**Flat-pack hallway wardrobe**

**Who needs it**
- Families with a hall too shallow for an ordinary wardrobe. Coats, shoes, bags and small things now lie in the open.
- The buyer builds it at home with a screwdriver, a hammer and a drill.

**What it holds, all behind closed fronts**
- 12 coats of 2 kg, up to 1,000 mm long from the hook, on hangers 420 mm wide. A coat is about 500 mm wide over its sleeves. The rearmost coat must be easy to reach.
- Six pairs of shoes, up to 280 mm long and 1 kg a pair. They come out to the user, who should not reach in at floor level.
- Small things for four people, kept apart and seen from above: 5 kg each.
- At least 1 m² of shelf higher than 900 mm, 15 kg on each shelf. No loaded shelf sags more than 3 mm when new.

**Limits**
- Built size over everything that sticks out: 1,700 wide, 2,250 high, 530 mm deep.
- Empty mass: 160 kg.

**Safety and use**
- An outward pull of 270 N at the top must not tip it.
- Any front that tilts or folds down sinks slowly, and holds 200 N at its outer edge when open.
- No front needs more than 50 N at the hand.

**Where it stands**
- Against a masonry wall, with a skirting board up to 25 mm thick.
- Dripping coats, wet shoes, and floors that are mopped.

**Volume and maker**
- 2,000 a year.
- A furniture maker with sawing, turning, routing, spraying, welding, tube and sheet-metal work and upholstery. Routers take boards up to 1,250 mm; longer ones are drilled in jigs with pointed drills. There is no edge bander. Suppliers offer mouldings, castings, glass, textiles and catalogue fittings.

## Design

**What the loads come to**

- Coats: 12 × 2 = 24 kg, or 12 kg in each of two hanging spaces.
- Shoes: 3 kg in each of two holders. I reckon with 4 kg.
- Tipping: 270 N at 2.0 m is 540 Nm. A cabinet of 143 kg with its weight at mid-depth resists with 1,400 N × 0.212 m = 297 Nm. It can't stand safely by itself at this depth.

**Design decisions**

1. **Coats face the door.** A crosswise rod needs 500 mm for the sleeves. At the 530 mm limit, 28 mm of handle, 18.5 mm of door and its air gap, and 3 mm of back leave about 480 mm, so sleeves would push the door open. The rails therefore run front to back. Each gives about 326 mm of straight rod, or 54 mm for each of six coats, and pulls out 250 mm to bring the rear coats forward.

2. **Three columns, 476 mm clear.** A 420 mm hanger leaves 28 mm a side, and the open tall door takes about 24 mm of that on its own side. The 500 mm sleeves bend 12 mm a side against the uprights, which don't give way as a door would.
   - Four such columns need 4 × 476 + 5 × 16 = 1,984 mm, which is too wide.
   - Two columns across the same carcass have shelves of 722 mm. The shelf that also carries a rail would sag 3.9 mm, over the limit.
   - The outer columns hold shoes below, coats above them and a hat shelf on top. The centre holds small things and shelves.

3. **16 mm faced MDF.** Chipboard would need banded edges, and we have no bander. MDF edges can be sanded, sealed and painted. The 15 mm cam fittings need bores 12.5 mm deep, which leave 3.5 mm. Boards of 19 mm would add about 21 kg and bring the cabinet to 164 kg. The top is 25 mm, the backs 3 mm.

4. **Shoes ride on the front.** Fixed shelves make the user reach in at floor level. A drawer takes only three 110 mm shoes side by side, so each outer column would need two, and the lower one still makes the user stoop to the floor. Instead a front, two moulded cheeks and two slats form a tilting tray with two wedge pockets, 382 mm wide at the narrowest. The front overlaps the carcass, so it can't turn on pivots inside it. It hangs on three hinges at its lower edge, and two telescopic stays stop it at 60°.

5. **A front of the same size closes the space below the drawers.** This flap opens level, at 90°. That makes it the worst case for the stays: 200 N × 418 mm / 134 mm / 2 = 312 N each, or about 330 N with the flap's own weight. Each is rated for 600 N at its stop. Air brakes let all three fronts sink, and a spring catch locks each stay's stud in its plate.

6. **Four drawers, two by two.** Four full-width drawers of the same height would take another 490 mm of the centre column and cut the high shelves from 1.19 to 0.80 m². A divider makes cells of 230 mm instead. Boxes of 204.5 mm leave 12.75 mm a side for roller runners, which open 260 mm and carry 25 kg a pair. Each drawer's back therefore stands 260 mm behind its front. At the end of the sides it would give 334 mm inside, but the rear 74 mm would never come out; the view costs a fifth of the room. The fronts above overhang the last 18.5 mm at most, and stand 88 mm over the box, so the user looks in beneath them.

7. **Tall doors without cup bores.** At 1,462 mm they are too long for the router. A 35 mm pointed drill (118°) has a cone 10.5 mm deep. Below a 12.5 mm bore it reaches 23 mm, through a 16 mm door. A 25 mm door would take the bore but weigh 13 kg. So the door stays at 16 mm and 8.5 kg, on three screw-on hinges that carry 10 kg and need only pilot holes. The small doors and the three bottom fronts have ordinary 35 mm cup hinges.

8. **Fronts share the board edges.** Each covers 4 mm of a 16 mm edge, which leaves 8 mm between neighbours. The top reaches out over the doors instead.

9. **Wall angles with slots.** Two steel angles lie on the top and hang down behind the back. The wall is drilled and screwed from inside, through a 25 mm window in each outer back, with the cabinet in place. The slots let the angles slide 25 mm back and span a 28 mm skirting. With a thin skirting, the two clamped screws alone could slip and let the top move up to 25 mm before the slots' ends hold it. A third screw therefore goes through a plain round hole in each foot, once the angle is tight against the wall. The buyer drills its pilot hole through the angle, as its place depends on the skirting.

**How the pieces are made**

- **Boards:** sawn and drilled; short ones that need flat bores or grooves are routed. Holes are square to a face. Those from opposite faces are staggered, as two dowel holes of 10.5 mm would meet in 16 mm.
- **Long boards:** only pointed drills, so the top is held by eight screws from above. The bottom's cams sit on the drill's cone, with a 6 mm hole for its point.
- **Handles, 22,000 a year:** moulded ABS, painted, cored from behind, with 1° of draft.
- **Shoe cheeks, 8,000 a year:** moulded PP with a 2.5 mm web and 1.8 mm ribs. They are symmetric, so one tool serves both hands.
- **Wall angles, 4,000 a year:** 2.66 mm steel, laser cut, bent and zinc plated.

**What is bought**

- 13 cup hinges, 6 screw-on hinges, 6 stays, 2 pull-out rails and 4 pairs of runners.
- 40 cams with bolts, dowels, shelf pins, screws, nails, washers and masonry plugs.

**Order of assembly**

1. Fit runners and cross rails to the divider, then the drawer deck and roof.
2. Add the partitions and the upper centre shelf; lock the cams.
3. Add the outer shelves, with the rails already under the hat shelves.
4. Screw on the bottom with its two plinths, then add the sides and the top.
5. Square the carcass, nail on the backs, and fix it to the wall before any front can open; each angle's third screw goes in last.
6. Hang the flap and shoe holders, roll in the drawers, then hang the small and the tall doors.

**Check against the brief**

| Target | Verdict |
|---|---|
| 1,700 × 2,250 × 530 mm | Met: 1,500 wide, 2,006 high over the angle's screws, 477 deep over handles and angles, or 502 with the angles slid fully back |
| 160 kg | Met: 0.180 m³ of board at 750 kg/m³ is 135 kg; about 143 kg with fittings |
| 12 coats, 1,000 mm long | Met: 1,137 mm from rail to deck; rails rated for 15 kg |
| Six pairs of shoes | Room for three 110 mm shoes in each of four pockets; the 280 mm length is to be tested with real shoes |
| Small things, 5 kg each, seen from above | Met: the runners carry 25 kg a pair, and open as far as the drawers are long inside, 260 mm |
| 1 m² of high shelf | Met: 1.19 m² |
| 3 mm sag | Met with the rail in: 0.5 mm from 15 kg and 0.6 mm from the coats, at 3,000 N/mm². With the rail out I estimate 2 mm at the front edge; to be tested |
| 270 N at the top | About 140 N on each wall screw before leverage. The angle's leg ends 14 mm below the screw, which can raise this to 135 × 76 / 14 = 730 N; the plug's hold at that pull is to be worked out, and the whole to be tested |
| 200 N on an open front | The stays meet it, with 330 N of their 600 N; the screws of their plates (about 83 N each) and brackets (110 N on average, but more on the outer ones, as the eye stands 20 mm off the front), and the flap's hinges (190 N), are to be tested |
| Fronts sink slowly | The air brakes take 10 kg a pair, and a full shoe holder weighs about 8.5 kg; the speed, empty and full, is to be tested |
| 50 N at the hand | To be tested; I estimate 26 N to lift a full shoe holder, besides the hinge springs |
| 25 mm skirting | Met: 28 mm |
| Wet floor and coats | Open: the sides and plinths stand on the mopped floor on painted MDF edges, and coats drip onto a faced MDF deck. Feet and a drip tray aren't in the model yet and must be added; the sealed edges and the shoe slats are to be tested |
| Screwdriver, hammer and drill | Met: screws, cams, nails, dowels and wall plugs need no other tool |

**Weak spots that I accept**

- The tall doors use 85% of their hinges' rating.
- The painted edges have no grain, and the screw heads show on the top.
- The 3 mm backs and drawer bases keep raw edges. The backs end 65 mm above the floor.
- The plugs suit masonry only.

design.py (build123d, millimetres) builds the pieces and their assembly, and ends with product, the parts list, where each made piece names the folder of its shop programs. Its other words: bodies: what moves as one, the first standing still; joins: how the copies of a body hold; joints: a tree, each at 0 in the pose drawn; flexible: thin and springy; stops: copies that meet at the end of a range; loops: pins that close a linkage; order: each copy with the way it comes from, and how far; show: about six seconds of the product at work; stands: false if it is held, hung or bolted down; mounted: what a wall, door or bench holds; carries: the load of its use; yearly: how many are made in a year; spec: the ratings, loads, sizes and flows of such a product. Part 1 of 2:

FILE: design.py
"""Flat-pack hallway wardrobe: four doors, four drawers, two shoe holders and a flap."""
import math
from collections import defaultdict

from build123d import *

WIDTH, HEIGHT, DEPTH = 1500, 2000, 450
T, TOP_T, THIN = 16, 25, 3
BAY, D = 476, 424  # clear width of a column, depth of the uprights
PITCH = BAY + T
INSIDE = 3 * PITCH - T
PLINTH_H, PLINTH_SET = 65, 27
FLOOR, CEILING = PLINTH_H + T, HEIGHT - TOP_T
DECK, ROW = 505, 245  # middle plane of the decks, pitch of the drawers
CROSS, MID, UPPER = DECK + ROW, DECK + 2 * ROW, DECK + 4 * ROW
HAT = 1714
UPRIGHTS_X = [k * PITCH for k in (-1.5, -0.5, 0.5, 1.5)]
PLINTHS_Y = (PLINTH_SET + T / 2, D - PLINTH_SET - T / 2)
CELL, CROSS_D = (BAY - T) / 2, 96  # a drawer's opening
BACK_H, BACK_GAP, BACK_LAP = 1930, 1, 14
BACK_X = PITCH + (BACK_LAP - (T - BACK_GAP) / 2) / 2  # middle of an outer back
NAIL_IN, NAILS_UP, NAILS_APART = 4, 10, 160

# Fronts
LAP, STANDOFF = 4, 2.5  # cover of each carcass edge, air behind a hinged front
GAP = T - 2 * LAP
FRONT_W, DRAWER_W = PITCH - GAP, CELL + 2 * LAP
TALL_H, SMALL_H, DRAWER_H = 6 * ROW - GAP, 2 * ROW - GAP, ROW - GAP
FLAP_H = DECK - T / 2 - FLOOR + 2 * LAP
TALL_Z, FLAP_Z = DECK + 3 * ROW, FLOOR - LAP + FLAP_H / 2
SMALL_Z = (MID + ROW, UPPER + ROW)
HANDLE_IN, HANDLE_RISE = 24, 21  # from a door's edge and from its middle
DRAWER_HANDLE_DOWN, FLAP_HANDLE_DOWN = 60, 65  # from the top edge

# Holes as (diameter, depth)
CAM_D, CAM_IN, CAM_TURN = 15, 34, 100  # 15 mm cam on a 34 mm bolt
CAM_BORE, JIG_CAM_BORE, DRILL_POINT, POINT_RELIEF = (15.3, 12.5), (15.5, 12.5), 118, 6
BOLT_HOLE, BOLT_BORE = (5, 12), (8, 28)
DOWEL_FACE, DOWEL_EDGE = (8, 10.5), (8, 21.5)  # 8 x 30 dowel
CUP_BORE, PIN_HOLE = (35, 12.5), (5, 9.5)
PILOT, RUNNER_PILOT, EDGE_PILOT = (2.5, 13), (2.8, 13), (2.8, 26)
CLEAR, SINK, SCREW_HOLE, WASHER_D, WASHER_T = 4.5, 8, 3.8, 11, 0.8
FITTING_T = 3  # of a bought fitting's screw plate

# Hole patterns, by the way that an upright's face looks; its two faces are staggered
CAMS_Y = {1: (69, 323), -1: (101, 355)}
DOWELS_Y = {1: (37, 291), -1: (133, 387)}
CROSS_DOWELS_Y = {1: (20, 60), -1: (36, 76)}
RUNNER_SCREWS_Y = {1: (37, 293), -1: (69, 261)}
END_SCREWS_Y, END_DOWELS_Y = (69, 355), (133, 291)
DIVIDER_SCREWS_Y = (101, 323)  # clear of the lower runners' screws
PLINTH_DOWELS_X, PLINTH_DOWELS_Z = (-PITCH, 0, PITCH), (16, 48)
PINS_Y, PIN_PITCH, PIN_COUNT = (37, 389), 32, 5  # 32 mm system
LOOSE_W, LOOSE_D = BAY - 4, D - 14

# 35 mm clip-on cup hinge, half overlay on a 3 mm plate
CUP_IN, CUP_SCREW_IN, CUP_SCREWS = 17, 23, (-24, 24)  # from the carcass face
PLATE_Y, PLATE_T, PLATE_SCREWS, ARM_W, ARM_H = 37, 5, (-16, 16), 13, 15
CLIP_X, CLIP_Z, CLIP_D, CLIP_H = 16, 7, 3, 0.3
PIN_DEEP, PIN_IN, DOOR_OPEN, FLANGE_T, FLANGE_HOLE = 8.6, 2.3, 105, 1.2, 4.2
TALL_HINGES, SMALL_HINGES, FLAP_HINGES = (-630, 0, 630), (-160, 160), (-160, 0, 160)
AXIS = Vector(0, -STANDOFF - PIN_DEEP, FLOOR + PIN_IN)  # about which the bottom fronts tilt

# Screw-on hinge with two sprung links, on the same plate. A tall door is too long for the router,
# and a pointed jig drill would come out through its face, so it has no cup bores
LINK_PINS = {"inner": ((18, 31), (7, 4)), "outer": ((8, 40), (5, 11))}  # on the arm and on the leaf: behind the door, from the side
LINK_L, LINK_W, LINK_T, LINK_PIN, LINK_PLAY = math.dist(*LINK_PINS["inner"]), 6, 4, 3, 0.05
LEAF_SCREWS_IN, LEAF_TURN = (31, 51), 164  # the leaf turns so far on its inner link, and the door then stands at 100 degrees

# Drawer box on 350 mm roller runners, from the floor of its opening
RUNNER_L, RUNNER_H, RUNNER_GAP, RUNNER_T, RUNNER_Z, TRAVEL = 350, 24, 12.5, 1.2, 10, 260
RUNNER_UNDER, RUNNER_IN, RUNNER_HOLE, UNDER_HOLE, UNDER_SCREWS_Y = 3, 6, 6.5, 4, (40, 300)
BOX_PLAY = 0.5
BOX_W, BOX_H, BOX_Z = CELL - 2 * RUNNER_GAP - BOX_PLAY, 140, RUNNER_Z + RUNNER_UNDER
BOX_DOWEL_Z, BOX_CAM_Z, BOX_BACK_Y = 45, 109, TRAVEL + T / 2  # the whole inside comes out
BOX_HANDLE_Z = DRAWER_H - BOX_Z - LAP - DRAWER_HANDLE_DOWN
GROOVE_W, GROOVE_DEEP, GROOVE_Z, BASE_IN = 3.4, 6, 14, 5.5
BASE_W, BASE_D = BOX_W - 2 * T + 2 * BASE_IN, BOX_BACK_Y - T / 2 + 2 * BASE_IN
GROOVE_L = BASE_W + 5

# Bow handle for two M4 screws on the standard 96 mm centres
HANDLE_L, HANDLE_W, HANDLE_H, HANDLE_SCREWS = 122, 16, 28, (-48, 48)
BOW_R, BOW_T, CROWN, EDGE_R = 160, 7.5, 1.2, 0.8
FOOT_L, FOOT_W, FOOT_X, DRAFT = 17, 9.6, 52, 1
HANDLE_WALL, SKIRT, SPINE, FOOT_CORE, FOOT_CORE_X, FOOT_CORE_DEEP = 3, 2, 1.4, 5, 54.5, 14.5  # cored from behind
FLUTE_L, FLUTE_W = 2 * FOOT_X - FOOT_L + 2, (HANDLE_W - SPINE) / 2 - SKIRT
TAP_DRILL, TAP_DEEP, HANDLE_HOLE_DEEP = 3.3, 10.5, 16.5  # M4

# An overlay front can't turn on side pivots, so it hangs on its hinges and stays, and the tray touches nothing else
FAN, TILT, APEX = 60, 60, Vector(0, -STANDOFF, FLOOR - 28)
CHEEK_R0, CHEEK_R1, CHEEK_GAP = 58, 280, 21  # from the apex; the stay swings in the gap beside the upright
WEB, RIB, RIB_H, RIB_DRAFT = 2.5, 1.8, 10, 0.6
LIP_FROM, LIP_TO, LIP_H, LIP_SCREWS, LIP_SCREW_H = 72, 274, 26, (145, 255), 16
LIP_T = WEB - (LIP_SCREW_H - WASHER_D / 2) * math.tan(math.radians(RIB_DRAFT))  # under the screw's washer
SLAT_T, SLAT_W, SLAT_L = 12, 190, BAY - 2 * (CHEEK_GAP + WEB)
CHANNEL, MID_SLAT_FROM, REAR_SLAT_FROM = SLAT_T + 0.5, 61, 80

# Telescopic brake stay, two to each bottom front; its length is the front's open stop
STAY_L, STAY_TUBE_L, STAY_D, STAY_BORE, STAY_ROD, STAY_PIN = 325, 305, 12, 9, 5, 5
STAY_OFF, STAY_EYE_BACK, STAY_PLATE_Y = 10, 20, 53  # from the upright, the front's back face and the carcass edge
STAY_SCREW_IN, STAY_SCREWS = 14, (-24, 0, 24)
STAY_PLATE_W, STAY_PLATE_R = 46, 6
CATCH_T, CATCH_W, CATCH_RISE, CATCH_PLAY = 0.5, 7, 1, 0.2  # the spring tongue that locks the stud in its plate
CATCH_TIP, CATCH_ROOT = STAY_PIN / 2 + 1.5 + CATCH_PLAY, 19  # above the pivot
FLAP_OPEN, FLAP_STAY_Z, SHOE_STAY_Z = 90, 300, 380

# Pull-out hanger rail under the hat shelf
RAIL_L, RAIL_FROM, RAIL_TRAVEL, RAIL_DROP, RAIL_ROD = 350, 19, 250, 60, 8
RAIL_SCREWS = [(s, y) for s in (-16, 16) for y in (37, 101, 357)]

# Wall angle: it lies on the top and hangs down behind the back, which has a window for drill and driver
ANGLE_T, ANGLE_W, ANGLE_R, ANGLE_FOOT, ANGLE_LEG = 2.66, 60, 5, 100, 76
ANGLE_SCREWS, ANGLE_SCREW_Y, ANGLE_REACH = (-16, 16), -40, 25  # it slides back so far, over a skirting board
ANGLE_LOCK_Y = -85  # a third screw, in a round hole, ends the sliding
ANCHOR_DOWN, ANCHOR_SLOT, WINDOW = 62, (16, 9), (25, THIN)  # an 8 mm drill and plug pass the slot
ANGLE_Y, PLUG_L, WALL_WASHER_T = D + THIN + 0.5, 40, 2

X, Y, Z = Vector(1, 0, 0), Vector(0, 1, 0), Vector(0, 0, 1)
MIN, CTR, MAX = Align.MIN, Align.CENTER, Align.MAX
UP, DOWN, BEHIND, BEFORE, UPRIGHT = (CTR, CTR, MIN), (CTR, CTR, MAX), (CTR, MIN, CTR), (CTR, MAX, CTR), (CTR, MIN, MIN)
CUT = Mode.SUBTRACT


def on(point, out, x_dir=None):
    """A frame on a face; its z points out of the work."""
    return Plane(origin=point, x_dir=x_dir, z_dir=out).location


def bore(size, out, points):
    with Locations(*[on(p, out) for p in points]):
        Cylinder(size[0] / 2, size[1], align=DOWN, mode=CUT)


def countersink(out, points):
    with Locations(*[on(p, out) for p in points]):
        CounterSinkHole(CLEAR / 2, SINK / 2, TOP_T, counter_sink_angle=90)


# Carcass


def shelf_seats(face, levels):
    """Holes in an upright's face for the bolts and dowels of shelves."""
    bore(BOLT_HOLE, X * face, [(face * T / 2, y, z) for y in CAMS_Y[face] for z in levels])
    bore(DOWEL_FACE, X * face, [(face * T / 2, y, z) for y in DOWELS_Y[face] for z in levels])


def plate_seats(face, middles, hinges):
    bore(PILOT, X * face, [(face * T / 2, PLATE_Y, z + h + s) for z in middles for h in hinges for s in PLATE_SCREWS])


def drawer_seats(face):
    """Holes in an upright's face for two runners and the cross rail between them."""
    bore(RUNNER_PILOT, X * face, [(face * T / 2, y, z + T / 2 + RUNNER_Z + RUNNER_H / 2) for y in RUNNER_SCREWS_Y[face] for z in (DECK, CROSS)])
    bore(DOWEL_FACE, X * face, [(face * T / 2, y, CROSS) for y in CROSS_DOWELS_Y[face]])


def end_holes(out, z):
    bore(EDGE_PILOT, out, [(0, y, z) for y in END_SCREWS_Y])
    bore(DOWEL_EDGE, out, [(0, y, z) for y in END_DOWELS_Y])


def cam_centre(size):
    """From the board's edge; the cam bears on the wall of its bore that is nearest it."""
    return CAM_IN + (size[0] - CAM_D) / 2


def cam_ends(length, out, size):
    """Both ends of a level board: cams from the face that looks out, bolts and dowels from the edge. Gives the cams' places."""
    seats = [Vector(face * (cam_centre(size) - length / 2), y, out.Z * T / 2) for face in (1, -1) for y in CAMS_Y[face]]
    bore(size, out, seats)
    for face in (1, -1):
        bore(BOLT_BORE, X * -face, [(-face * length / 2, y, 0) for y in CAMS_Y[face]])
        bore(DOWEL_EDGE, X * -face, [(-face * length / 2, y, 0) for y in DOWELS_Y[face]])
    return seats


def stay_pivots(z, angle):
    """A stay's eye on the shut front, and its pivot on the upright, one stay's length from the open front's eye."""
    eye = Vector(0, STAY_EYE_BACK - STANDOFF, z)
    out = AXIS + (eye - AXIS).rotate(Axis.X, angle)
    return eye, Vector(0, STAY_PLATE_Y, round(out.Z + math.sqrt(STAY_L**2 - (STAY_PLATE_Y - out.Y) ** 2), 1))


FLAP_STAY, SHOE_STAY = stay_pivots(FLAP_STAY_Z, FLAP_OPEN), stay_pivots(SHOE_STAY_Z, TILT)


def stay_plate_screws(pivot):
    return [pivot + Vector(0, y, z) for y in PLATE_SCREWS for z in PLATE_SCREWS]


def make_side(hand):
    """hand: -1 left, 1 right."""
    with BuildPart() as side:
        Box(T, D, CEILING, align=UPRIGHT)
        shelf_seats(-hand, (FLOOR - T / 2, DECK, HAT))
        plate_seats(-hand, [TALL_Z], TALL_HINGES)
        bore(DOWEL_FACE, X * -hand, [(-hand * T / 2, y, z) for y in PLINTHS_Y for z in PLINTH_DOWELS_Z])
        bore(PILOT, X * -hand, stay_plate_screws(SHOE_STAY[1] - X * hand * T / 2))
        end_holes(Z, CEILING)
    return side.part


def make_partition(hand):
    with BuildPart() as partition:
        with Locations((0, 0, FLOOR)):
            Box(T, D, CEILING - FLOOR, align=UPRIGHT)
        shelf_seats(hand, (DECK, HAT))
        bore(PILOT, X * hand, stay_plate_screws(SHOE_STAY[1] + X * hand * T / 2))
        shelf_seats(-hand, (DECK, MID, UPPER))
        drawer_seats(-hand)
        bore(PIN_HOLE, X * -hand, [(-hand * T / 2, y, z + (k - PIN_COUNT // 2) * PIN_PITCH) for y in PINS_Y for z in SMALL_Z for k in range(PIN_COUNT)])
        bore(PILOT, X * -hand, stay_plate_screws(FLAP_STAY[1] - X * hand * T / 2))
        if hand > 0:
            plate_seats(-1, SMALL_Z, SMALL_HINGES)
        end_holes(Z, CEILING)
        end_holes(-Z, FLOOR)
    return partition.part


def make_top():
    with BuildPart() as top:
        with Locations((0, D, 0)):
            Box(WIDTH, DEPTH - THIN, TOP_T, align=(CTR, MAX, MIN))
        countersink(Z, [(x, y, TOP_T) for x in UPRIGHTS_X for y in END_SCREWS_Y])
        bore(DOWEL_FACE, -Z, [(x, y, 0) for x in UPRIGHTS_X for y in END_DOWELS_Y])
        bore(PILOT, Z, [(k * BACK_X + s, ANGLE_Y + ANGLE_SCREW_Y, TOP_T) for k in (-1, 1) for s in ANGLE_SCREWS])
        bore(PILOT, Z, [(k * BACK_X, ANGLE_Y + ANGLE_LOCK_Y, TOP_T) for k in (-1, 1)])  # drilled by the buyer, through the angle
    return top.part


def make_bottom():
    with BuildPart() as bottom:
        Box(INSIDE, D, T, align=BEHIND)
        with Locations(*[seat - Z * JIG_CAM_BORE[1] for seat in cam_ends(INSIDE, Z, JIG_CAM_BORE)]):
            # each cam sits on the cone that the jig's drill leaves, and a small hole clears the drill's point
            CounterSinkHole(POINT_RELIEF / 2, JIG_CAM_BORE[0] / 2, T, counter_sink_angle=DRILL_POINT)
        countersink(-Z, [(x, y, -T / 2) for x in UPRIGHTS_X[1:3] for y in END_SCREWS_Y])
        bore(DOWEL_FACE, Z, [(x, y, T / 2) for x in UPRIGHTS_X[1:3] for y in END_DOWELS_Y])
        bore(DOWEL_FACE, -Z, [(x, y, -T / 2) for x in PLINTH_DOWELS_X for y in PLINTHS_Y])
        bore(PILOT, Z, [(k * PITCH + h + s, PLATE_Y, T / 2) for k in (-1, 0, 1) for h in FLAP_HINGES for s in PLATE_SCREWS])
    return bottom.part


def make_plinth():
    with BuildPart() as plinth:
        Box(INSIDE, T, PLINTH_H, align=UP)
        bore(DOWEL_EDGE, Z, [(x, 0, PLINTH_H) for x in PLINTH_DOWELS_X])
        for hand in (-1, 1):
            bore(DOWEL_EDGE, X * hand, [(hand * INSIDE / 2, 0, z) for z in PLINTH_DOWELS_Z])
    return plinth.part


def make_shelf():
    with BuildPart() as shelf:
        Box(BAY, D, T, align=BEHIND)
        cam_ends(BAY, -Z, CAM_BORE)
    return shelf.part


def make_hat_shelf():
    with BuildPart() as shelf:
        add(make_shelf())
        bore(PILOT, -Z, [(x, y, -T / 2) for x, y in RAIL_SCREWS])
    return shelf.part


def make_drawer_deck():
    with BuildPart() as shelf:
        add(make_shelf())
        countersink(-Z, [(0, y, -T / 2) for y in DIVIDER_SCREWS_Y])
    return shelf.part


def make_drawer_roof():
    with BuildPart() as shelf:
        add(make_shelf())
        countersink(Z, [(0, y, T / 2) for y in DIVIDER_SCREWS_Y])
    return shelf.part


def make_loose_shelf():
    with BuildPart() as shelf:
        Box(LOOSE_W, LOOSE_D, T, align=UP)
    return shelf.part


def make_divider():
    with BuildPart() as divider:
        with Locations((0, 0, CROSS)):
            Box(T, D, 2 * ROW - T, align=BEHIND)
        for way in (1, -1):
            drawer_seats(way)
            bore(EDGE_PILOT, Z * way, [(0, y, CROSS + way * (ROW - T / 2)) for y in DIVIDER_SCREWS_Y])
    return divider.part


def make_cross_rail():
    with BuildPart() as rail:
        Box(CELL, CROSS_D, T, align=BEHIND)
        for face in (1, -1):
            bore(DOWEL_EDGE, X * -face, [(-face * CELL / 2, y, 0) for y in CROSS_DOWELS_Y[face]])
    return rail.part


def make_back(width):
    with BuildPart() as back:
        Box(width, THIN, BACK_H, align=UPRIGHT)
    return back.part


def make_centre_back():
    return make_back(PITCH - BACK_GAP)


def make_outer_back():
    with BuildPart() as back:
        add(make_back(BAY + (T - BACK_GAP) / 2 + BACK_LAP))
        bore(WINDOW, -Y, [(0, 0, HEIGHT - ANCHOR_DOWN - PLINTH_H)])
    return back.part


# Fronts; the origin is the middle of the back face


def cup_seats(edge, along, hinges):
    """Cup bores and screw pilots; edge leads from the front's middle to the hinged edge."""
    at = lambda inward, step: edge - edge.normalized() * (LAP + inward) + along * step
    bore(CUP_BORE, Y, [at(CUP_IN, h) for h in hinges])
    bore(PILOT, Y, [at(CUP_SCREW_IN, h + s) for h in hinges for s in CUP_SCREWS])


def door_handle_holes(hand, rise):
    bore((CLEAR, T), Y, [(hand * (HANDLE_IN - FRONT_W / 2), 0, rise + s) for s in HANDLE_SCREWS])


def make_tall_door(hand):
    with BuildPart() as door:
        Box(FRONT_W, T, TALL_H, align=BEFORE)
        bore(PILOT, Y, [(hand * (BAY / 2 - inward), 0, h + s) for inward in LEAF_SCREWS_IN for h in TALL_HINGES for s in PLATE_SCREWS])
        door_handle_holes(hand, HANDLE_RISE)
    return door.part


def make_small_door(rise):
    with BuildPart() as door:
        Box(FRONT_W, T, SMALL_H, align=BEFORE)
        cup_seats(X * FRONT_W / 2, Z, SMALL_HINGES)
        door_handle_holes(1, rise)
    return door.part


def bracket_screws(hand, z):
    return [Vector(hand * (BAY / 2 - STAY_OFF - STAY_SCREW_IN), 0, z + s - FLAP_Z) for s in STAY_SCREWS]


def cheek_screws(hand):
    return [Vector(hand * (BAY / 2 - CHEEK_GAP - LIP_SCREW_H), 0, APEX.Z + r - FLAP_Z) for r in LIP_SCREWS]


def make_bottom_front(stay_z):
    with BuildPart() as front:
        Box(FRONT_W, T, FLAP_H, align=BEFORE)
        cup_seats(-Z * FLAP_H / 2, X, FLAP_HINGES)
        bore((CLEAR, T), Y, [(s, 0, FLAP_H / 2 - FLAP_HANDLE_DOWN) for s in HANDLE_SCREWS])
        bore(PILOT, Y, bracket_screws(-1, stay_z) + bracket_screws(1, stay_z))
    return front.part


def make_shoe_front():
    with BuildPart() as front:
        add(make_bottom_front(SHOE_STAY_Z))
        bore(PILOT, Y, cheek_screws(-1) + cheek_screws(1))
    return front.part


def make_flap():
    return make_bottom_front(FLAP_STAY_Z)


# Drawer; z = 0 is the underside of the box


def make_drawer_front():
    with BuildPart() as front:
        with Locations((0, 0, -BOX_Z - LAP)):
            Box(DRAWER_W, T, DRAWER_H, align=(CTR, MAX, MIN))
        with BuildSketch(Plane.XZ):
            with Locations((0, GROOVE_Z + GROOVE_W / 2)):
                SlotOverall(GROOVE_L, GROOVE_W)
        extrude(amount=GROOVE_DEEP, mode=CUT)
        bore(BOLT_HOLE, Y, [(hand * (BOX_W - T) / 2, 0, BOX_CAM_Z) for hand in (-1, 1)])
        bore(DOWEL_FACE, Y, [(hand * (BOX_W - T) / 2, 0, BOX_DOWEL_Z) for hand in (-1, 1)])
        bore((CLEAR, T), Y, [(s, 0, BOX_HANDLE_Z) for s in HANDLE_SCREWS])
    return front.part


def make_drawer_side(hand):
    with BuildPart() as side:
        Box(T, RUNNER_L, BOX_H, align=UPRIGHT)
        with Locations((-hand * (T - GROOVE_DEEP) / 2, 0, GROOVE_Z)):
            Box(GROOVE_DEEP, RUNNER_L, GROOVE_W, align=UPRIGHT, mode=CUT)
        bore(CAM_BORE, X * -hand, [(-hand * T / 2, cam_centre(CAM_BORE), BOX_CAM_Z)])
        bore(BOLT_BORE, -Y, [(0, 0, BOX_CAM_Z)])
        bore(DOWEL_EDGE, -Y, [(0, 0, BOX_DOWEL_Z)])
        countersink(X * hand, [(hand * T / 2, BOX_BACK_Y, z) for z in (BOX_DOWEL_Z, BOX_CAM_Z)])
        bore(PILOT, -Z, [(hand * (T / 2 - RUNNER_IN), y, 0) for y in UNDER_SCREWS_Y])
    return side.part


def make_drawer_back():
    with BuildPart() as back:
        Box(BOX_W - 2 * T, T, BOX_H, align=UP)
        with Locations((0, -T / 2, GROOVE_Z)):
            Box(BOX_W, GROOVE_DEEP, GROOVE_W, align=UPRIGHT, mode=CUT)
        for hand in (-1, 1):
            bore(EDGE_PILOT, X * hand, [(hand * (BOX_W / 2 - T), 0, z) for z in (BOX_DOWEL_Z, BOX_CAM_Z)])
    return back.part


def make_drawer_base():
    with BuildPart() as base:
        Box(BASE_W, BASE_D, THIN, align=UPRIGHT)
    return base.part


# Mouldings and metalwork


def bow_drum(under, mode):
    """The drum that the bow is bent round, so far under its crest."""
    with Locations((0, 0, HANDLE_H - BOW_R)):
        return Cylinder(BOW_R - under, 4 * HANDLE_W, rotation=(90, 0, 0), mode=mode)

def make_handle():
    with BuildPart() as hollow:
        with BuildSketch():  # a pocket round each foot, and two flutes beside a rib
            RectangleRounded(HANDLE_L - 2 * SKIRT, HANDLE_W - 2 * SKIRT, 1)
            Rectangle(FLUTE_L + 2 * SPINE, HANDLE_W, mode=CUT)
            with GridLocations(0, FLUTE_W + SPINE, 1, 2):
                SlotOverall(FLUTE_L, FLUTE_W)
        extrude(amount=HANDLE_H, taper=DRAFT)
        bow_drum(HANDLE_WALL, Mode.INTERSECT)
    with BuildPart() as feet:
        with BuildSketch(Plane((0, 0, HANDLE_H), X, -Z)):
            with Locations((-FOOT_X, 0), (FOOT_X, 0)):
                RectangleRounded(FOOT_L, FOOT_W, 2.5)
        extrude(amount=HANDLE_H, taper=DRAFT)
        bow_drum(SKIRT, Mode.INTERSECT)
    with BuildPart() as handle:
        with BuildSketch(Plane((0, 0, HANDLE_H - BOW_R), Y, X.rotate(Axis.Y, -30))):  # the crowned band
            with BuildLine():
                w = HANDLE_W / 2
                Polyline((-w, BOW_R - CROWN), (-w, BOW_R - BOW_T), (w, BOW_R - BOW_T), (w, BOW_R - CROWN))
                ThreePointArc((w, BOW_R - CROWN), (0, BOW_R), (-w, BOW_R - CROWN))
            make_face()
        revolve(axis=Axis((0, 0, HANDLE_H - BOW_R), Y), revolution_arc=60)
        with BuildSketch():
            RectangleRounded(HANDLE_L, HANDLE_W, 1.5)
        extrude(amount=HANDLE_H + 1, taper=DRAFT, mode=Mode.INTERSECT)
        fillet(faces().sort_by(Axis.Z)[-1].edges(), EDGE_R)
        add(hollow.part, mode=CUT)
        add(feet.part)
        bore((4, TAP_DEEP), -Z, [(s, 0, 0) for s in HANDLE_SCREWS])
        bore((TAP_DRILL, HANDLE_HOLE_DEEP), -Z, [(s, 0, 0) for s in HANDLE_SCREWS])
        with BuildSketch():
            with Locations((-FOOT_CORE_X, 0), (FOOT_CORE_X, 0)):
                Circle(FOOT_CORE / 2)
        extrude(amount=FOOT_CORE_DEEP, taper=DRAFT, mode=CUT)
    return handle.part


EDGES = {side: Rot(0, 0, side * FAN / 2) for side in (-1, 1)}  # a cheek's two straight edges
CHANNELS = [Pos(), *[edge * Pos(0, -side * (WEB + CHANNEL / 2)) for side, edge in EDGES.items()]]  # middle, rear, and the other hand's rear
SLATS = [channel * Pos(r + SLAT_W / 2, 0) for channel, r in zip(CHANNELS, (MID_SLAT_FROM, REAR_SLAT_FROM, REAR_SLAT_FROM))]


def fan(inset):
    """The cheek's outline, so far in."""
    with BuildSketch(mode=Mode.PRIVATE) as outline:
        Circle(CHEEK_R1 - inset)
        with Locations((CHEEK_R0 + inset, 0)):
            Rectangle(2 * CHEEK_R1, 2 * CHEEK_R1, align=(MAX, CTR), mode=CUT)
        for side, edge in EDGES.items():
            with Locations(edge * Pos(0, side * (CHEEK_R1 - inset))):
                Rectangle(2 * CHEEK_R1, 2 * CHEEK_R1, mode=CUT)
    return outline.sketch


def make_shoe_cheek():
    """A ribbed fan, symmetric so that it serves both hands."""
    outline, inside = fan(0), fan(WEB)
    with BuildPart() as cheek:
        extrude(outline, amount=RIB_H, taper=RIB_DRAFT)
        with BuildSketch(Plane((0, 0, RIB_H), X, -Z)):  # cells between the ribs; the slats slide into the narrow ones
            add(inside)
            with Locations(*CHANNELS):
                Rectangle(CHEEK_R1, CHANNEL + 2 * RIB, align=(MIN, CTR), mode=CUT)
                Rectangle(CHEEK_R1 + WEB, CHANNEL, align=(MIN, CTR))
            Rectangle(CHEEK_R0 + WEB, CHEEK_R1, align=(MIN, CTR), mode=CUT)
        extrude(amount=RIB_H - WEB, taper=RIB_DRAFT, mode=CUT)
        bore((SCREW_HOLE, WEB), -Z, [slat.position for slat in SLATS])
        lips = [edge * Pos(0, -side * WEB / 2) for side, edge in EDGES.items()]
        with BuildSketch():  # one lip is screwed to the front, the other lies under the rear slat
            with Locations(*[lip * Pos(LIP_FROM, 0) for lip in lips]):
                Rectangle(LIP_TO - LIP_FROM, WEB, align=(MIN, CTR))
        extrude(amount=LIP_H, taper=RIB_DRAFT)
        with BuildSketch(*[Plane(lip * Pos(r, 0, LIP_SCREW_H) * Rot(90, 0, 0)) for lip in lips for r in LIP_SCREWS]):  # notches
            Circle(SCREW_HOLE / 2)
            Polygon((-SCREW_HOLE / 2, 0), (SCREW_HOLE / 2, 0), (SCREW_HOLE / 2 + 0.5, LIP_H), (-SCREW_HOLE / 2 - 0.5, LIP_H), align=None)
        extrude(amount=WEB, both=True, mode=CUT)
    return cheek.part


def make_shoe_slat():
    with BuildPart() as slat:
        Box(SLAT_W, SLAT_T, SLAT_L, align=UP)
        bore(EDGE_PILOT, -Z, [(0, 0, 0)])
        bore(EDGE_PILOT, Z, [(0, 0, SLAT_L)])
    return slat.part


def make_angle():
    """The origin is the middle of its inside corner."""
    with BuildPart() as angle:
        with BuildSketch(Plane.YZ):
            with Locations((ANGLE_T, ANGLE_T)):
                Rectangle(ANGLE_FOOT + ANGLE_T, ANGLE_LEG + ANGLE_T, align=MAX)
            fillet(vertices().sort_by_distance((0, 0, 0))[0], 2 * ANGLE_T)
            RectangleRounded(2 * ANGLE_FOOT, 2 * ANGLE_LEG, ANGLE_T, align=MAX, mode=CUT)
        extrude(amount=ANGLE_W / 2, both=True)
        fillet(edges().filter_by(Axis.Z).group_by(Axis.Y)[0] + edges().filter_by(Axis.Y).group_by(Axis.Z)[0], ANGLE_R)
        with BuildSketch():
            with Locations(*[(s, ANGLE_SCREW_Y - ANGLE_REACH / 2) for s in ANGLE_SCREWS]):
                SlotCenterToCenter(ANGLE_REACH, SCREW_HOLE, rotation=90)
            with Locations((0, ANGLE_LOCK_Y)):
                Circle(SCREW_HOLE / 2)
        extrude(amount=ANGLE_T, mode=CUT)
        with BuildSketch(Plane.XZ):
            with Locations((0, -ANCHOR_DOWN)):
                SlotOverall(*ANCHOR_SLOT)
        extrude(amount=-ANGLE_T, mode=CUT)
    return angle.part


# Bought fittings


def turned(*outline):
    """A round part from its (radius, z) corners."""
    with BuildPart() as part:
        with BuildSketch(Plane.XZ):
            Polygon((0, outline[0][1]), *outline, (0, outline[-1][1]), align=None)
        revolve(axis=Axis.Z)
    return part.part


def make_wood_screw(d, length):
    return turned((0.15, -length), (d / 2, 1.2 * d - length), (d / 2, -d / 2), (d, 0))


def make_pan_screw(d, length, head, high, point):
    return turned((d / 2 - point / 2, -length), (d / 2, point * 1.1 - length), (d / 2, 0), (head / 2, 0), (head / 2, high / 2), (0.3 * head, high))


def make_nail():
    return turned((0.1, -19.5), (0.6, -17.6), (0.6, 0), (1.4, 0), (1.4, 0.5))


def make_dowel():
    with BuildPart() as dowel:
        add(turned((3, -15), (4, -14), (4, 14), (3, 15)))
        with PolarLocations(4, 16, 11.25):  # glue flutes
            Cylinder(0.4, 30, mode=CUT)
    return dowel.part


def make_shelf_pin():
    return turned((2, -7.5), (2.5, -7), (2.5, 0), (3.5, 0), (3.5, 1.5), (2.5, 1.5), (2.5, 8), (2, 8.5))


def make_ring(outside, hole, length):
    with BuildPart() as ring:
        Cylinder(outside / 2, length, align=UP)
        Hole(hole / 2)
    return ring.part


def make_cam_bolt():
    return turned((2, -11), (3.1, -8), (3.1, 0), (3.75, 0), (3.75, 1.5), (3, 1.5), (3, 24.9), (2, 25.9), (2, 29.9), (3.4, 30.4), (3.4, 31.6), (2.6, 32.4))


def make_cam():
    with BuildPart() as cam:
        Cylinder(CAM_D / 2, 12, align=DOWN)
        with Locations((1.1, 0, -3)):  # eccentric track
            Cylinder(5, 9, align=DOWN, mode=CUT)
        with BuildSketch(Plane.XZ):  # slot for the bolt's neck
            with Locations((6.75, -T / 2)):
                Rectangle(7.5, 4.6)
        revolve(axis=Axis.Z, revolution_arc=200, mode=CUT)
        with Locations((7.5, 0, -4.3)):  # mouth
            Box(15, 7.4, 12, align=DOWN, mode=CUT)
        Box(7.5, 1.3, 4.4, mode=CUT)
        Box(1.3, 7.5, 4.4, mode=CUT)
    return cam.part


def screw_seats(out, points):
    with Locations(*[on(p, out) for p in points]):
        CounterSinkHole(FLANGE_HOLE / 2, 3.5, PLATE_T, counter_sink_angle=90)


def make_hinge_plate():
    with BuildPart() as plate:
        with BuildSketch():
            SlotOverall(46, 14, rotation=90)
            Rectangle(38, 16)
        extrude(amount=PLATE_T)
        Box(38, 10, 12, align=UP)
        for side in (-1, 1):
            bore((CLIP_D + 0.1, CLIP_H + 0.1), Y * side, [(CLIP_X, side * 5, CLIP_Z)])
        screw_seats(Z, [(0, s, PLATE_T) for s in PLATE_SCREWS])
    return plate.part


def make_arm_channel():
    """The part of a hinge's arm that clips onto its plate, which seats on z = 0; x runs back from the door."""
    x = PLATE_Y + STANDOFF
    with BuildPart() as arm:
        with Locations((x - 1, 0, PLATE_T)):
            Box(42, ARM_W, ARM_H - PLATE_T, align=UP)
        with Locations((x + 1, 0, 0)):
            Box(40, 10, 12, align=UP, mode=CUT)
        with Locations(*[on((x + CLIP_X, side * 5, CLIP_Z), Y * side) for side in (-1, 1)]):  # the catches
            Cylinder(CLIP_D / 2, CLIP_H, align=DOWN)
        with Locations((x - 2, 0, ARM_H), (x + 12, 0, ARM_H)):  # screws that set the side gap and the depth
            Cylinder(3.2, 1.6)
    return arm.part


def make_hinge_arm():
    x, neck = PLATE_Y + STANDOFF - 21, PIN_IN + 11
    with BuildPart() as arm:
        with BuildSketch(Plane.XZ):
            Polygon((-PIN_DEEP - 2.1, neck), (3, neck), (x - 4, 8), (x, 8), (x, ARM_H), (x - 4, ARM_H), (5, neck + 5), (-PIN_DEEP - 2.1, neck + 5), align=None)
            with Locations((-PIN_DEEP - 1.35, PIN_IN + 6)):
                Rectangle(1.5, 12)
            with Locations((-PIN_DEEP, PIN_IN)):
                Circle(1.5)
                Circle(1.03, mode=CUT)
        extrude(amount=3.8, both=True)
        add(make_arm_channel())
    return arm.part


def link_lug(end, *corners):
    """A lug of the screw-on hinge, with a rivet for one link on each side."""
    tip = ARM_W / 2 + LINK_T + 2 * LINK_PLAY
    with BuildPart(mode=Mode.PRIVATE) as lug:
        with BuildSketch(Plane.XZ):
            Polygon(*corners, align=None)
            with Locations(*[pins[end] for pins in LINK_PINS.values()]):
                Circle(LINK_W / 2)
        extrude(amount=ARM_W / 2, both=True)
        with Locations(*[on((pins[end][0], side * tip, pins[end][1]), Y * side) for side, pins in zip((-1, 1), LINK_PINS.values())]):
            Cylinder(LINK_PIN / 2, tip, align=DOWN)
            Cylinder(LINK_PIN / 2 + 1, 1, align=UP)
    return lug.part


def make_link_arm():
    with BuildPart() as arm:
        add(link_lug(0, (19, 13), (33, 13), (20, 33), (9, 42), (6, 38)))
        add(make_arm_channel())
    return arm.part


def make_link_leaf():
    with BuildPart() as leaf:
        add(link_lug(1, (0, 2), (8, 2), (7, 12), (FITTING_T, 26), (0, 26)))
        with BuildSketch(Plane.YZ):
            with Locations((0, sum(LEAF_SCREWS_IN) / 2)):
                RectangleRounded(46, 34, 5)
        extrude(amount=FITTING_T)
        screw_seats(X, [(FITTING_T, s, inward) for inward in LEAF_SCREWS_IN for s in PLATE_SCREWS])
    return leaf.part


def make_link():
    with BuildPart() as link:
        with BuildSketch():
            SlotCenterPoint((LINK_L / 2, 0), (0, 0), LINK_W)
            with Locations((0, 0), (LINK_L, 0)):
                Circle(LINK_PIN / 2 + 0.02, mode=CUT)
        extrude(amount=LINK_T / 2, both=True)
    return link.part


def make_hinge_cup():
    with BuildPart() as cup:
        with BuildSketch(Plane.YZ):
            with Locations((0, CUP_IN)):
                Circle(18.7)
            with Locations((0, CUP_SCREW_IN)):
                SlotOverall(62, 13)
        extrude(amount=FLANGE_T)
        with Locations(on((0, 0, CUP_IN), X)):
            Cylinder(17.3, 11.5, align=DOWN)
        bore((33.4, 12.2), X, [(FLANGE_T, 0, CUP_IN)])
        bore((FLANGE_HOLE, FLANGE_T), X, [(FLANGE_T, s, CUP_SCREW_IN) for s in CUP_SCREWS])
        with Locations(on((-PIN_DEEP, 0, PIN_IN), Y)):
            Cylinder(1, 16)
    return cup.part


def make_cabinet_runner(face):
    """It seats on x = 0 and looks toward face; z = 0 is its underside."""
    with BuildPart() as rail:
        with BuildSketch(Plane.XZ):
            with Locations((face * 5.4, RUNNER_H / 2)):
                Rectangle(10.8, RUNNER_H)
                Rectangle(10.8 - 2 * RUNNER_T, RUNNER_H - 2 * RUNNER_T, mode=CUT)
            with Locations((face * 10.8, RUNNER_H / 2)):
                Rectangle(4, RUNNER_H - 10, mode=CUT)
        extrude(amount=-RUNNER_L)
        with Locations((face * (RUNNER_T + 5), 0, 6)):  # open top, where the rear roller lifts out
            Box(10, 48, RUNNER_H, align=UPRIGHT, mode=CUT)
        with Locations((face * 5.4, RUNNER_L - 20 - TRAVEL, RUNNER_H)):  # stop
            Box(10.8, 3, 2.4, align=DOWN)
        with Locations(on((0, 14, 15), X * face)):  # front roller
            Cylinder(9.98, 9, align=UP)
        bore((RUNNER_HOLE, RUNNER_T), X * -face, [(0, y, RUNNER_H / 2) for ys in RUNNER_SCREWS_Y.values() for y in ys])
    return rail.part


def make_drawer_runner(face):
    top, low, web = RUNNER_H + 1, RUNNER_UNDER, RUNNER_GAP
    outline = [(1.6, top), (web - RUNNER_T, top), (web - RUNNER_T, low - RUNNER_T), (web + 12, low - RUNNER_T), (web + 12, low), (web, low), (web, top + RUNNER_T), (1.6, top + RUNNER_T)]
    with BuildPart() as rail:
        with BuildSketch(Plane.XZ):
            Polygon(*[(face * x, z) for x, z in outline[::face]], align=None)
        extrude(amount=RUNNER_L, dir=Y)
        with Locations(on((face * 2.6, RUNNER_L - 14, RUNNER_T + 10), X * face)):  # rear roller on its rivet
            Cylinder(9.98, 6.7, align=UP)
            Cylinder(2.5, 9, align=UP)
        bore((UNDER_HOLE, RUNNER_T), Z, [(face * (web + RUNNER_IN), y, low) for y in UNDER_SCREWS_Y])
    return rail.part


def make_stay_plate():
    """The tube's stud is pushed down its undercut slot, which opens upward along x, until the catch locks it."""
    with BuildPart() as plate:
        with BuildSketch():
            RectangleRounded(STAY_PLATE_W, STAY_PLATE_W, STAY_PLATE_R)
        extrude(amount=FITTING_T)
        for width, high in ((STAY_PIN + 0.1, FITTING_T), (STAY_PIN + 3.2, 1.3)):
            with BuildSketch():
                SlotCenterPoint((15, 0), (0, 0), width)
            extrude(amount=high, mode=CUT)
        screw_seats(Z, [(x, y, FITTING_T) for x in PLATE_SCREWS for y in PLATE_SCREWS])
    return plate.part


def make_stay_catch():
    """A spring leaf behind the plate. The stud's head rides its curved tongue flat; the tongue then snaps up
    and its square end bars the way back, until a screwdriver presses it down through the plate's slot."""
    with BuildPart() as catch:
        with BuildSketch():
            RectangleRounded(STAY_PLATE_W, STAY_PLATE_W, STAY_PLATE_R)
            with Locations((CATCH_ROOT, 0)):
                Rectangle(CATCH_ROOT - CATCH_TIP + CATCH_PLAY, CATCH_W + 2 * CATCH_PLAY, align=(MAX, CTR), mode=CUT)
        extrude(amount=CATCH_T)
        bore((FLANGE_HOLE, CATCH_T), -Z, [(x, y, 0) for x in PLATE_SCREWS for y in PLATE_SCREWS])
        with BuildSketch(Plane.XZ):
            with BuildLine():
                under, over = [TangentArc((CATCH_ROOT, z), (CATCH_TIP, z + CATCH_RISE), tangent=(-1, 0)) for z in (0, CATCH_T)]
                Line(under @ 0, over @ 0)
                Line(under @ 1, over @ 1)
            make_face()
        extrude(amount=CATCH_W / 2, both=True)
    return catch.part


def make_stay_tube():
    """It swivels on the stud at its mouth, and runs along z."""
    with BuildPart() as tube:
        Box(STAY_D, STAY_D + 2, 16)
        Cylinder(STAY_D / 2, STAY_TUBE_L, align=UP)
        with Locations(on((CATCH_T + 0.1 - STAY_OFF, 0, 0), X)):
            Cylinder(STAY_PIN / 2, STAY_OFF - STAY_D / 2, align=UP)
            Cylinder(STAY_PIN / 2 + 1.5, 1.1, align=UP)
        with Locations((0, 0, 8)):
            Cylinder(STAY_BORE / 2, STAY_TUBE_L - 10, align=UP, mode=CUT)
        Cylinder(STAY_ROD / 2 + 0.05, 16, mode=CUT)
    return tube.part


def make_stay_rod():
    """From its eye along z; the piston ends its travel."""
    with BuildPart() as rod:
        Cylinder(STAY_ROD / 2, STAY_L + 8, align=UP)
        with Locations((0, 0, STAY_L + 8)):
            Cylinder(STAY_BORE / 2 - 0.05, 6, align=UP)
        Cylinder(STAY_D / 2, STAY_ROD + 1, rotation=(0, 90, 0))
        Cylinder(STAY_PIN / 2 + 0.05, STAY_D, rotation=(0, 90, 0), mode=CUT)
    return rod.part


def make_stay_bracket():
    """It seats on z = 0, under the rod's eye; its foot reaches along x."""
    with BuildPart() as bracket:
        with BuildSketch():
            with Locations((STAY_SCREW_IN, 0)):
                RectangleRounded(21, 62, 4)
        extrude(amount=FITTING_T)
        with BuildSketch(Plane.YZ.offset(STAY_ROD / 2 + 0.6)):
            Polygon((-20, 0), (20, 0), (6, STAY_EYE_BACK + 6), (-6, STAY_EYE_BACK + 6), align=None)
        extrude(amount=FITTING_T)
        with Locations(on((-STAY_ROD / 2 - 0.6, 0, STAY_EYE_BACK), -X)):  # rivet
            Cylinder(STAY_PIN / 2, STAY_ROD + 2, align=DOWN)
            Cylinder(STAY_PIN / 2 + 1.5, 1.5, align=UP)
        screw_seats(Z, [(STAY_SCREW_IN, s, FITTING_T) for s in STAY_SCREWS])
    return bracket.part


def make_rail_guide():
    """It hangs under z = 0; the slot for the rail's rear leg ends the travel both ways."""
    rear = RAIL_FROM + RAIL_L
    with BuildPart() as guide:
        with Locations((0, RAIL_FROM + 10, 0)):
            Box(20, RAIL_L, 18, align=(CTR, MIN, MAX))
        with Locations(*{(0, y, 0) for _, y in RAIL_SCREWS}):
            Box(46, 16, FITTING_T, align=DOWN)
        with Locations((0, 0, -10)):
            Box(14.4, rear + 8, 10.2, align=BEHIND, mode=CUT)
        with BuildSketch(Plane.XY.offset(-10)):
            with Locations((0, rear - RAIL_TRAVEL / 2)):
                SlotOverall(RAIL_TRAVEL + RAIL_ROD, RAIL_ROD + 0.4, rotation=90)
        extrude(amount=-10, mode=CUT)
        screw_seats(-Z, [(x, y, -FITTING_T) for x, y in RAIL_SCREWS])
    return guide.part


def make_hanger_rail():
    rear = RAIL_FROM + RAIL_L
    with BuildPart() as rail:
        with BuildLine(Plane.YZ) as path:
            FilletPolyline((RAIL_FROM, -10), (RAIL_FROM, -RAIL_DROP), (rear, -RAIL_DROP), (rear, -10), radius=12)
        with BuildSketch(Plane((0, RAIL_FROM, -10))):
            Circle(RAIL_ROD / 2)
        sweep(path=path.line)
        with Locations((0, RAIL_FROM + RAIL_L / 2, -10.05)):
            Box(14, RAIL_L + 14, 10)
    return rail.part


# Where each copy sits, what it moves with, and the order of assembly

places, bodies, joints, stops, joins, loops = defaultdict(list), defaultdict(list, carcass=[]), [], [], [], []


def copies(piece, spots, body="carcass"):
    first = len(places[piece])
    places[piece] += spots
    names = [f"{piece}-{first + k + 1}" for k in range(len(spots))]
    bodies[body] += names
    return names


def last(piece):
    return f"{piece}-{len(places[piece])}"


def step(names, *moves):
    """The moves lead from the copies' place outward."""
    if len(moves) > 1:
        return {"put": names, "path": list(moves)}
    return {"put": names, "from": moves[0].normalized(), "travel": moves[0].length} if moves else {"put": names}


def put(piece, spot, *moves, body="carcass"):
    return step(copies(piece, [spot], body), *moves)


def drive(piece, out, points, body="carcass"):
    return step(copies(piece, [on(p, out) for p in points], body), out * 55)


def proud(d, hole):
    """How far the countersunk head of a screw of size d stands out of a plain hole."""
    return d - hole / 2


def pan_screws(out, points, body="carcass"):
    return [drive("Washer", out, points, body), drive("Pan screw", out, [Vector(p) + out * WASHER_T for p in points], body)]


def dowels(board, out, points, body="carcass"):
    """A third of each is glued into the board's face."""
    pins = drive("Dowel", out, [Vector(p) + out * 5 for p in points], body)
    joins.extend([pin, last(board), "glue"] for pin in pins["put"])
    return pins


def group(name, steps, *moves):
    return [{"group": name, "steps": steps}, step(["@" + name], *moves)]


def lock(point, out, toward_bolt, body="carcass"):
    """A cam goes in with its mouth toward the bolt and is turned clockwise until it bites."""
    spot = on(point, out, toward_bolt) * Rot(0, 0, -CAM_TURN)
    return put("Cam", spot, out * 20, body=body) | {"turn": {"at": Vector(point), "axis": out, "angle": CAM_TURN}}


def shelf_fittings(board, x, face, levels):
    """x: the upright's face."""
    return [drive("Cam bolt", X * face, [(x, y, z) for y in CAMS_Y[face] for z in levels]),
            dowels(board, X * face, [(x, y, z) for y in DOWELS_Y[face] for z in levels])]


def shelf_cams(x, face, levels, out=-Z):
    return [lock((x + face * CAM_IN, y, z + out.Z * T / 2), out, X * -face) for y in CAMS_Y[face] for z in levels]


def drawer_fittings(board, x, face):
    seats = [z + T / 2 + RUNNER_Z for z in (DECK, CROSS)]
    return [step(copies(("Left" if face > 0 else "Right") + " cabinet runner", [Pos(x, 0, z) for z in seats]), X * face * 20),
            drive("Runner screw", X * face, [(x + face * (RUNNER_T + proud(4, RUNNER_HOLE)), y, z + RUNNER_H / 2) for y in RUNNER_SCREWS_Y[face] for z in seats]),
            dowels(board, X * face, [(x, y, CROSS) for y in CROSS_DOWELS_Y[face]])]


def handle(point, along, body):
    """point: on the front's back face."""
    return [put("Handle", on(point - Y * T, -Y, along), -Y * 20, body=body),
            drive("Handle screw", Y, [point + along * s for s in HANDLE_SCREWS], body)]


def hinge_plates(kind, seat, out, offsets):
    """The steps that fix plates to the carcass face at seat, the arms that clip onto them, and each hinge's frame on its front's back face."""
    along = out.cross(Y)
    points = [Vector(seat) + along * h for h in offsets]
    frames = [on(p - Y * STANDOFF, out, Y) for p in points]
    plates, arms = copies(kind + " plate", [on(p + Y * PLATE_Y, out, Y) for p in points]), copies(kind + " arm", frames)
    joins.extend([arm, plate, "snap"] for arm, plate in zip(arms, plates))
    return [step(plates, out * 20), drive("Plate screw", out, [p + Y * PLATE_Y + out * PLATE_T + along * s for p in points for s in PLATE_SCREWS])], arms, frames


def at(frame, *point):
    return (frame * Pos(*point)).position

def cup_hinges(body, seat, out, offsets, angle):
    """The steps for the plates, and those that fix the hinges to their front."""
    plates, arms, frames = hinge_plates("Hinge", seat, out, offsets)
    cups = copies("Hinge cup", frames, body)
    joints.append({"name": body, "type": "hinge", "on": "carcass", "moves": body, "at": at(frames[0], -PIN_DEEP, 0, PIN_IN), "axis": Y.cross(out), "range": [0, angle]})
    screws = [at(frame, FLANGE_T + proud(3.5, FLANGE_HOLE), s, CUP_SCREW_IN) for frame in frames for s in CUP_SCREWS]
    return plates, [*[step([cup, arm], Y * 20) for cup, arm in zip(cups, arms)], drive("Fitting screw", Y, screws, body)]


def link_hinges(body, seat, out):
    plates, arms, frames = hinge_plates("Link hinge", seat, out, TALL_HINGES)
    parts, axis = [copies("Link hinge leaf", frames, body), arms], Y.cross(out)
    for side, (name, ((x0, z0), (x1, z1))) in zip((-1, 1), LINK_PINS.items()):
        links, y = f"{body} {name} links", side * ((ARM_W + LINK_T) / 2 + LINK_PLAY)
        parts.append(copies("Hinge link", [frame * on((x0, y, z0), Y, (x1 - x0, 0, z1 - z0)) for frame in frames], links))
        joints.append({"name": links, "type": "hinge", "on": "carcass", "moves": links, "at": at(frames[0], x0, y, z0), "axis": axis})
        pin = {"at": at(frames[0], x1, y, z1), "axis": axis}
        if name == "inner":
            joints.append({"name": body, "type": "hinge", "on": links, "moves": body, "range": [0, LEAF_TURN]} | pin)
        else:
            loops.append({"between": [links, body]} | pin)
    screws = [at(frame, FITTING_T, s, inward) for frame in frames for inward in LEAF_SCREWS_IN for s in PLATE_SCREWS]
    return plates, [*[step(list(hinge), Y * 20) for hinge in zip(*parts)], drive("Plate screw", Y, screws, body)]


def hanger_rail(x, side):
    body, spot = side + " rail", Pos(x, 0, HAT - T / 2)
    unit = copies("Rail guide", [spot]) + copies("Hanger rail", [spot], body)
    joints.append({"name": body, "type": "slide", "on": "carcass", "moves": body, "at": at(spot, 0, D / 2, -10), "axis": -Y, "range": [0, RAIL_TRAVEL], "after": {side + " door": LEAF_TURN}})
    stops.extend({"joint": body, "at": end, "between": unit} for end in (0, RAIL_TRAVEL))
    return [step(unit, -Z * 20), drive("Plate screw", -Z, [at(spot, s, y, -FITTING_T) for s, y in RAIL_SCREWS])]


def carcass():
    steps = [put("Divider", Pos())]
    for face in (1, -1):
        steps += [*drawer_fittings("Divider", face * T / 2, face), put("Cross rail", Pos(face * (CELL + T) / 2, 0, CROSS), X * face * 40)]
    for piece, z, out in (("Drawer deck", DECK, -Z), ("Drawer roof", MID, Z)):
        steps += [put(piece, Pos(0, 0, z), out * 20), drive("Board screw", out, [Vector(0, y, z) + out * T / 2 for y in DIVIDER_SCREWS_Y])]
    for hand, name in HANDS:
        board, inner = name + " partition", hand * BAY / 2
        panel = [put(board, Pos(hand * PITCH / 2, 0, 0)), *shelf_fittings(board, inner, -hand, (DECK, MID, UPPER)),
                 *shelf_fittings(board, inner + hand * T, hand, (DECK, HAT)), *drawer_fittings(board, inner, -hand)]
        steps += group(board, panel, X * hand * 60)
        steps += [put("Shelf", Pos(0, 0, UPPER), X * 60)] if hand < 0 else []
        steps += shelf_cams(inner, -hand, (DECK, MID, UPPER))
    for hand, name in HANDS:
        x = hand * PITCH
        hat = [put("Hat shelf", Pos(x, 0, HAT)), *hanger_rail(x, name.lower())]
        steps += [*group(name + " hat shelf", hat, X * hand * 60), put("Shelf", Pos(x, 0, DECK), X * hand * 60),
                  *shelf_cams(hand * (BAY / 2 + T), hand, (DECK, HAT))]
    base = [put("Bottom", Pos(0, 0, FLOOR - T / 2)), dowels("Bottom", Z, [(x, y, FLOOR) for x in UPRIGHTS_X[1:3] for y in END_DOWELS_Y]),
            dowels("Bottom", -Z, [(x, y, PLINTH_H) for x in PLINTH_DOWELS_X for y in PLINTHS_Y]),
            step(copies("Plinth", [Pos(0, y, 0) for y in PLINTHS_Y]), -Z * 40)]
    steps += [*group("base", base, -Z * 40), drive("Board screw", -Z, [(x, y, PLINTH_H) for x in UPRIGHTS_X[1:3] for y in END_SCREWS_Y])]
    for hand, name in HANDS:
        board, inner = name + " side", hand * INSIDE / 2
        panel = [put(board, Pos(inner + hand * T / 2, 0, 0)), *shelf_fittings(board, inner, -hand, (FLOOR - T / 2, DECK, HAT)),
                 dowels(board, X * -hand, [(inner, y, z) for y in PLINTHS_Y for z in PLINTH_DOWELS_Z])]
        steps += [*group(board, panel, X * hand * 60), *shelf_cams(inner, -hand, (DECK, HAT)), *shelf_cams(inner, -hand, [FLOOR - T / 2], Z)]
    top = [put("Top", Pos(0, 0, CEILING)), dowels("Top", -Z, [(x, y, CEILING) for x in UPRIGHTS_X for y in END_DOWELS_Y])]
    return steps + [*group("top", top, Z * 40), drive("Top screw", Z, [(x, y, HEIGHT) for x in UPRIGHTS_X for y in END_SCREWS_Y])]


def backs():
    steps = []
    for k, levels in ((-1, (DECK, HAT)), (0, (DECK, MID, UPPER)), (1, (DECK, HAT))):
        x = k * PITCH
        nails = [(x + s * (BAY / 2 + (T / 2 if s == k else NAIL_IN)), D + THIN, PLINTH_H + (n + 0.5) * BACK_H / NAILS_UP) for s in (-1, 1) for n in range(NAILS_UP)]
        nails += [(x + s * NAILS_APART / 2, D + THIN, z) for s in (-1, 1) for z in (FLOOR - T / 2, *levels, CEILING + T / 2)]
        steps += [put("Outer back" if k else "Centre back", Pos(k * BACK_X, D, PLINTH_H), Y * 20), drive("Nail", Y, nails)]
    return steps


def wall_fixing(x):
    """The wall is drilled and plugged through the window, with the wardrobe in its place."""
    seat = Vector(x, ANGLE_Y, HEIGHT - ANCHOR_DOWN)
    return [put("Wall angle", Pos(x, ANGLE_Y, HEIGHT), Z * 100), *pan_screws(Z, [(x + s, ANGLE_Y + ANGLE_SCREW_Y, HEIGHT + ANGLE_T) for s in ANGLE_SCREWS]),
            drive("Wall plug", -Y, [seat + Y * (ANGLE_T + PLUG_L)]), drive("Wall washer", -Y, [seat]), drive("Wall screw", -Y, [seat - Y * WALL_WASHER_T]),
            *pan_screws(Z, [(x, ANGLE_Y + ANGLE_LOCK_Y, HEIGHT + ANGLE_T)])]


def tall_door(hand, name):
    body, middle = name.lower() + " door", Vector(hand * PITCH, -STANDOFF, TALL_Z)
    plates, on_door = link_hinges(body, (hand * INSIDE / 2, 0, TALL_Z), X * -hand)
    steps = [put(name + " door", Pos(middle), body=body), *handle(middle + Vector(hand * (HANDLE_IN - FRONT_W / 2), 0, HANDLE_RISE), Z, body), *on_door]
    return plates + group(body, steps, -Y * 80)


def small_door(piece, z, rise):
    body = piece.lower()
    plates, on_door = cup_hinges(body, (BAY / 2, 0, z), -X, SMALL_HINGES, DOOR_OPEN)
    steps = [put(piece, Pos(0, -STANDOFF, z), body=body), *handle(Vector(HANDLE_IN - FRONT_W / 2, -STANDOFF, z + rise), Z, body), *on_door]
    pins = [drive("Shelf pin", X * -hand, [(hand * BAY / 2, y, z) for y in PINS_Y]) for hand in (-1, 1)]
    shelf = put("Loose shelf", Pos(0, D / 2, z + PIN_HOLE[0] / 2), Z * 10, -Y * DEPTH)
    joins.extend([last("Loose shelf"), pin, "rests"] for pair in pins for pin in pair["put"])
    return [*pins, shelf] + plates + group(body, steps, -Y * 80)


def stay(front, x, hand, pivots, angle):
    """The steps for its plate on the upright, and those that fix it to the front."""
    out, wall = X * -hand, X * (x + hand * BAY / 2)
    eye, pivot = (p + wall + out * STAY_OFF for p in pivots)
    tube, rod = (f"{front} {dict(HANDS)[hand].lower()} stay {part}" for part in ("tube", "rod"))
    along, stroke = (pivot - eye).normalized(), STAY_L - (pivot - eye).length
    unit = copies("Stay tube", [on(pivot, along, out)], tube) + copies("Stay rod", [on(eye, along, out)], rod)
    joints.append({"name": tube, "type": "hinge", "on": "carcass", "moves": tube, "at": pivot, "axis": X})
    joints.append({"name": rod, "type": "slide", "on": tube, "moves": rod, "at": pivot, "axis": -along, "range": [0, stroke]})
    loops.append({"between": [rod, front], "at": eye, "axis": X})
    stops.extend({"joint": joint, "at": end, "between": unit} for joint, end in ((rod, stroke), (front, angle)))
    seat = on(pivots[1] + wall, out, Z)
    plate = copies("Stay catch", [seat]) + copies("Stay plate", [seat * Pos(0, 0, CATCH_T)])
    return ([step(plate, out * 20), drive("Plate screw", out, stay_plate_screws(at(seat, 0, 0, CATCH_T + FITTING_T)))],
            [step(unit + copies("Stay bracket", [on(eye - Y * STAY_EYE_BACK, Y, out)], front), Y * 20),
             drive("Plate screw", Y, [p + Vector(x, FITTING_T - STANDOFF, FLAP_Z) for p in bracket_screws(hand, eye.Z)], front)])
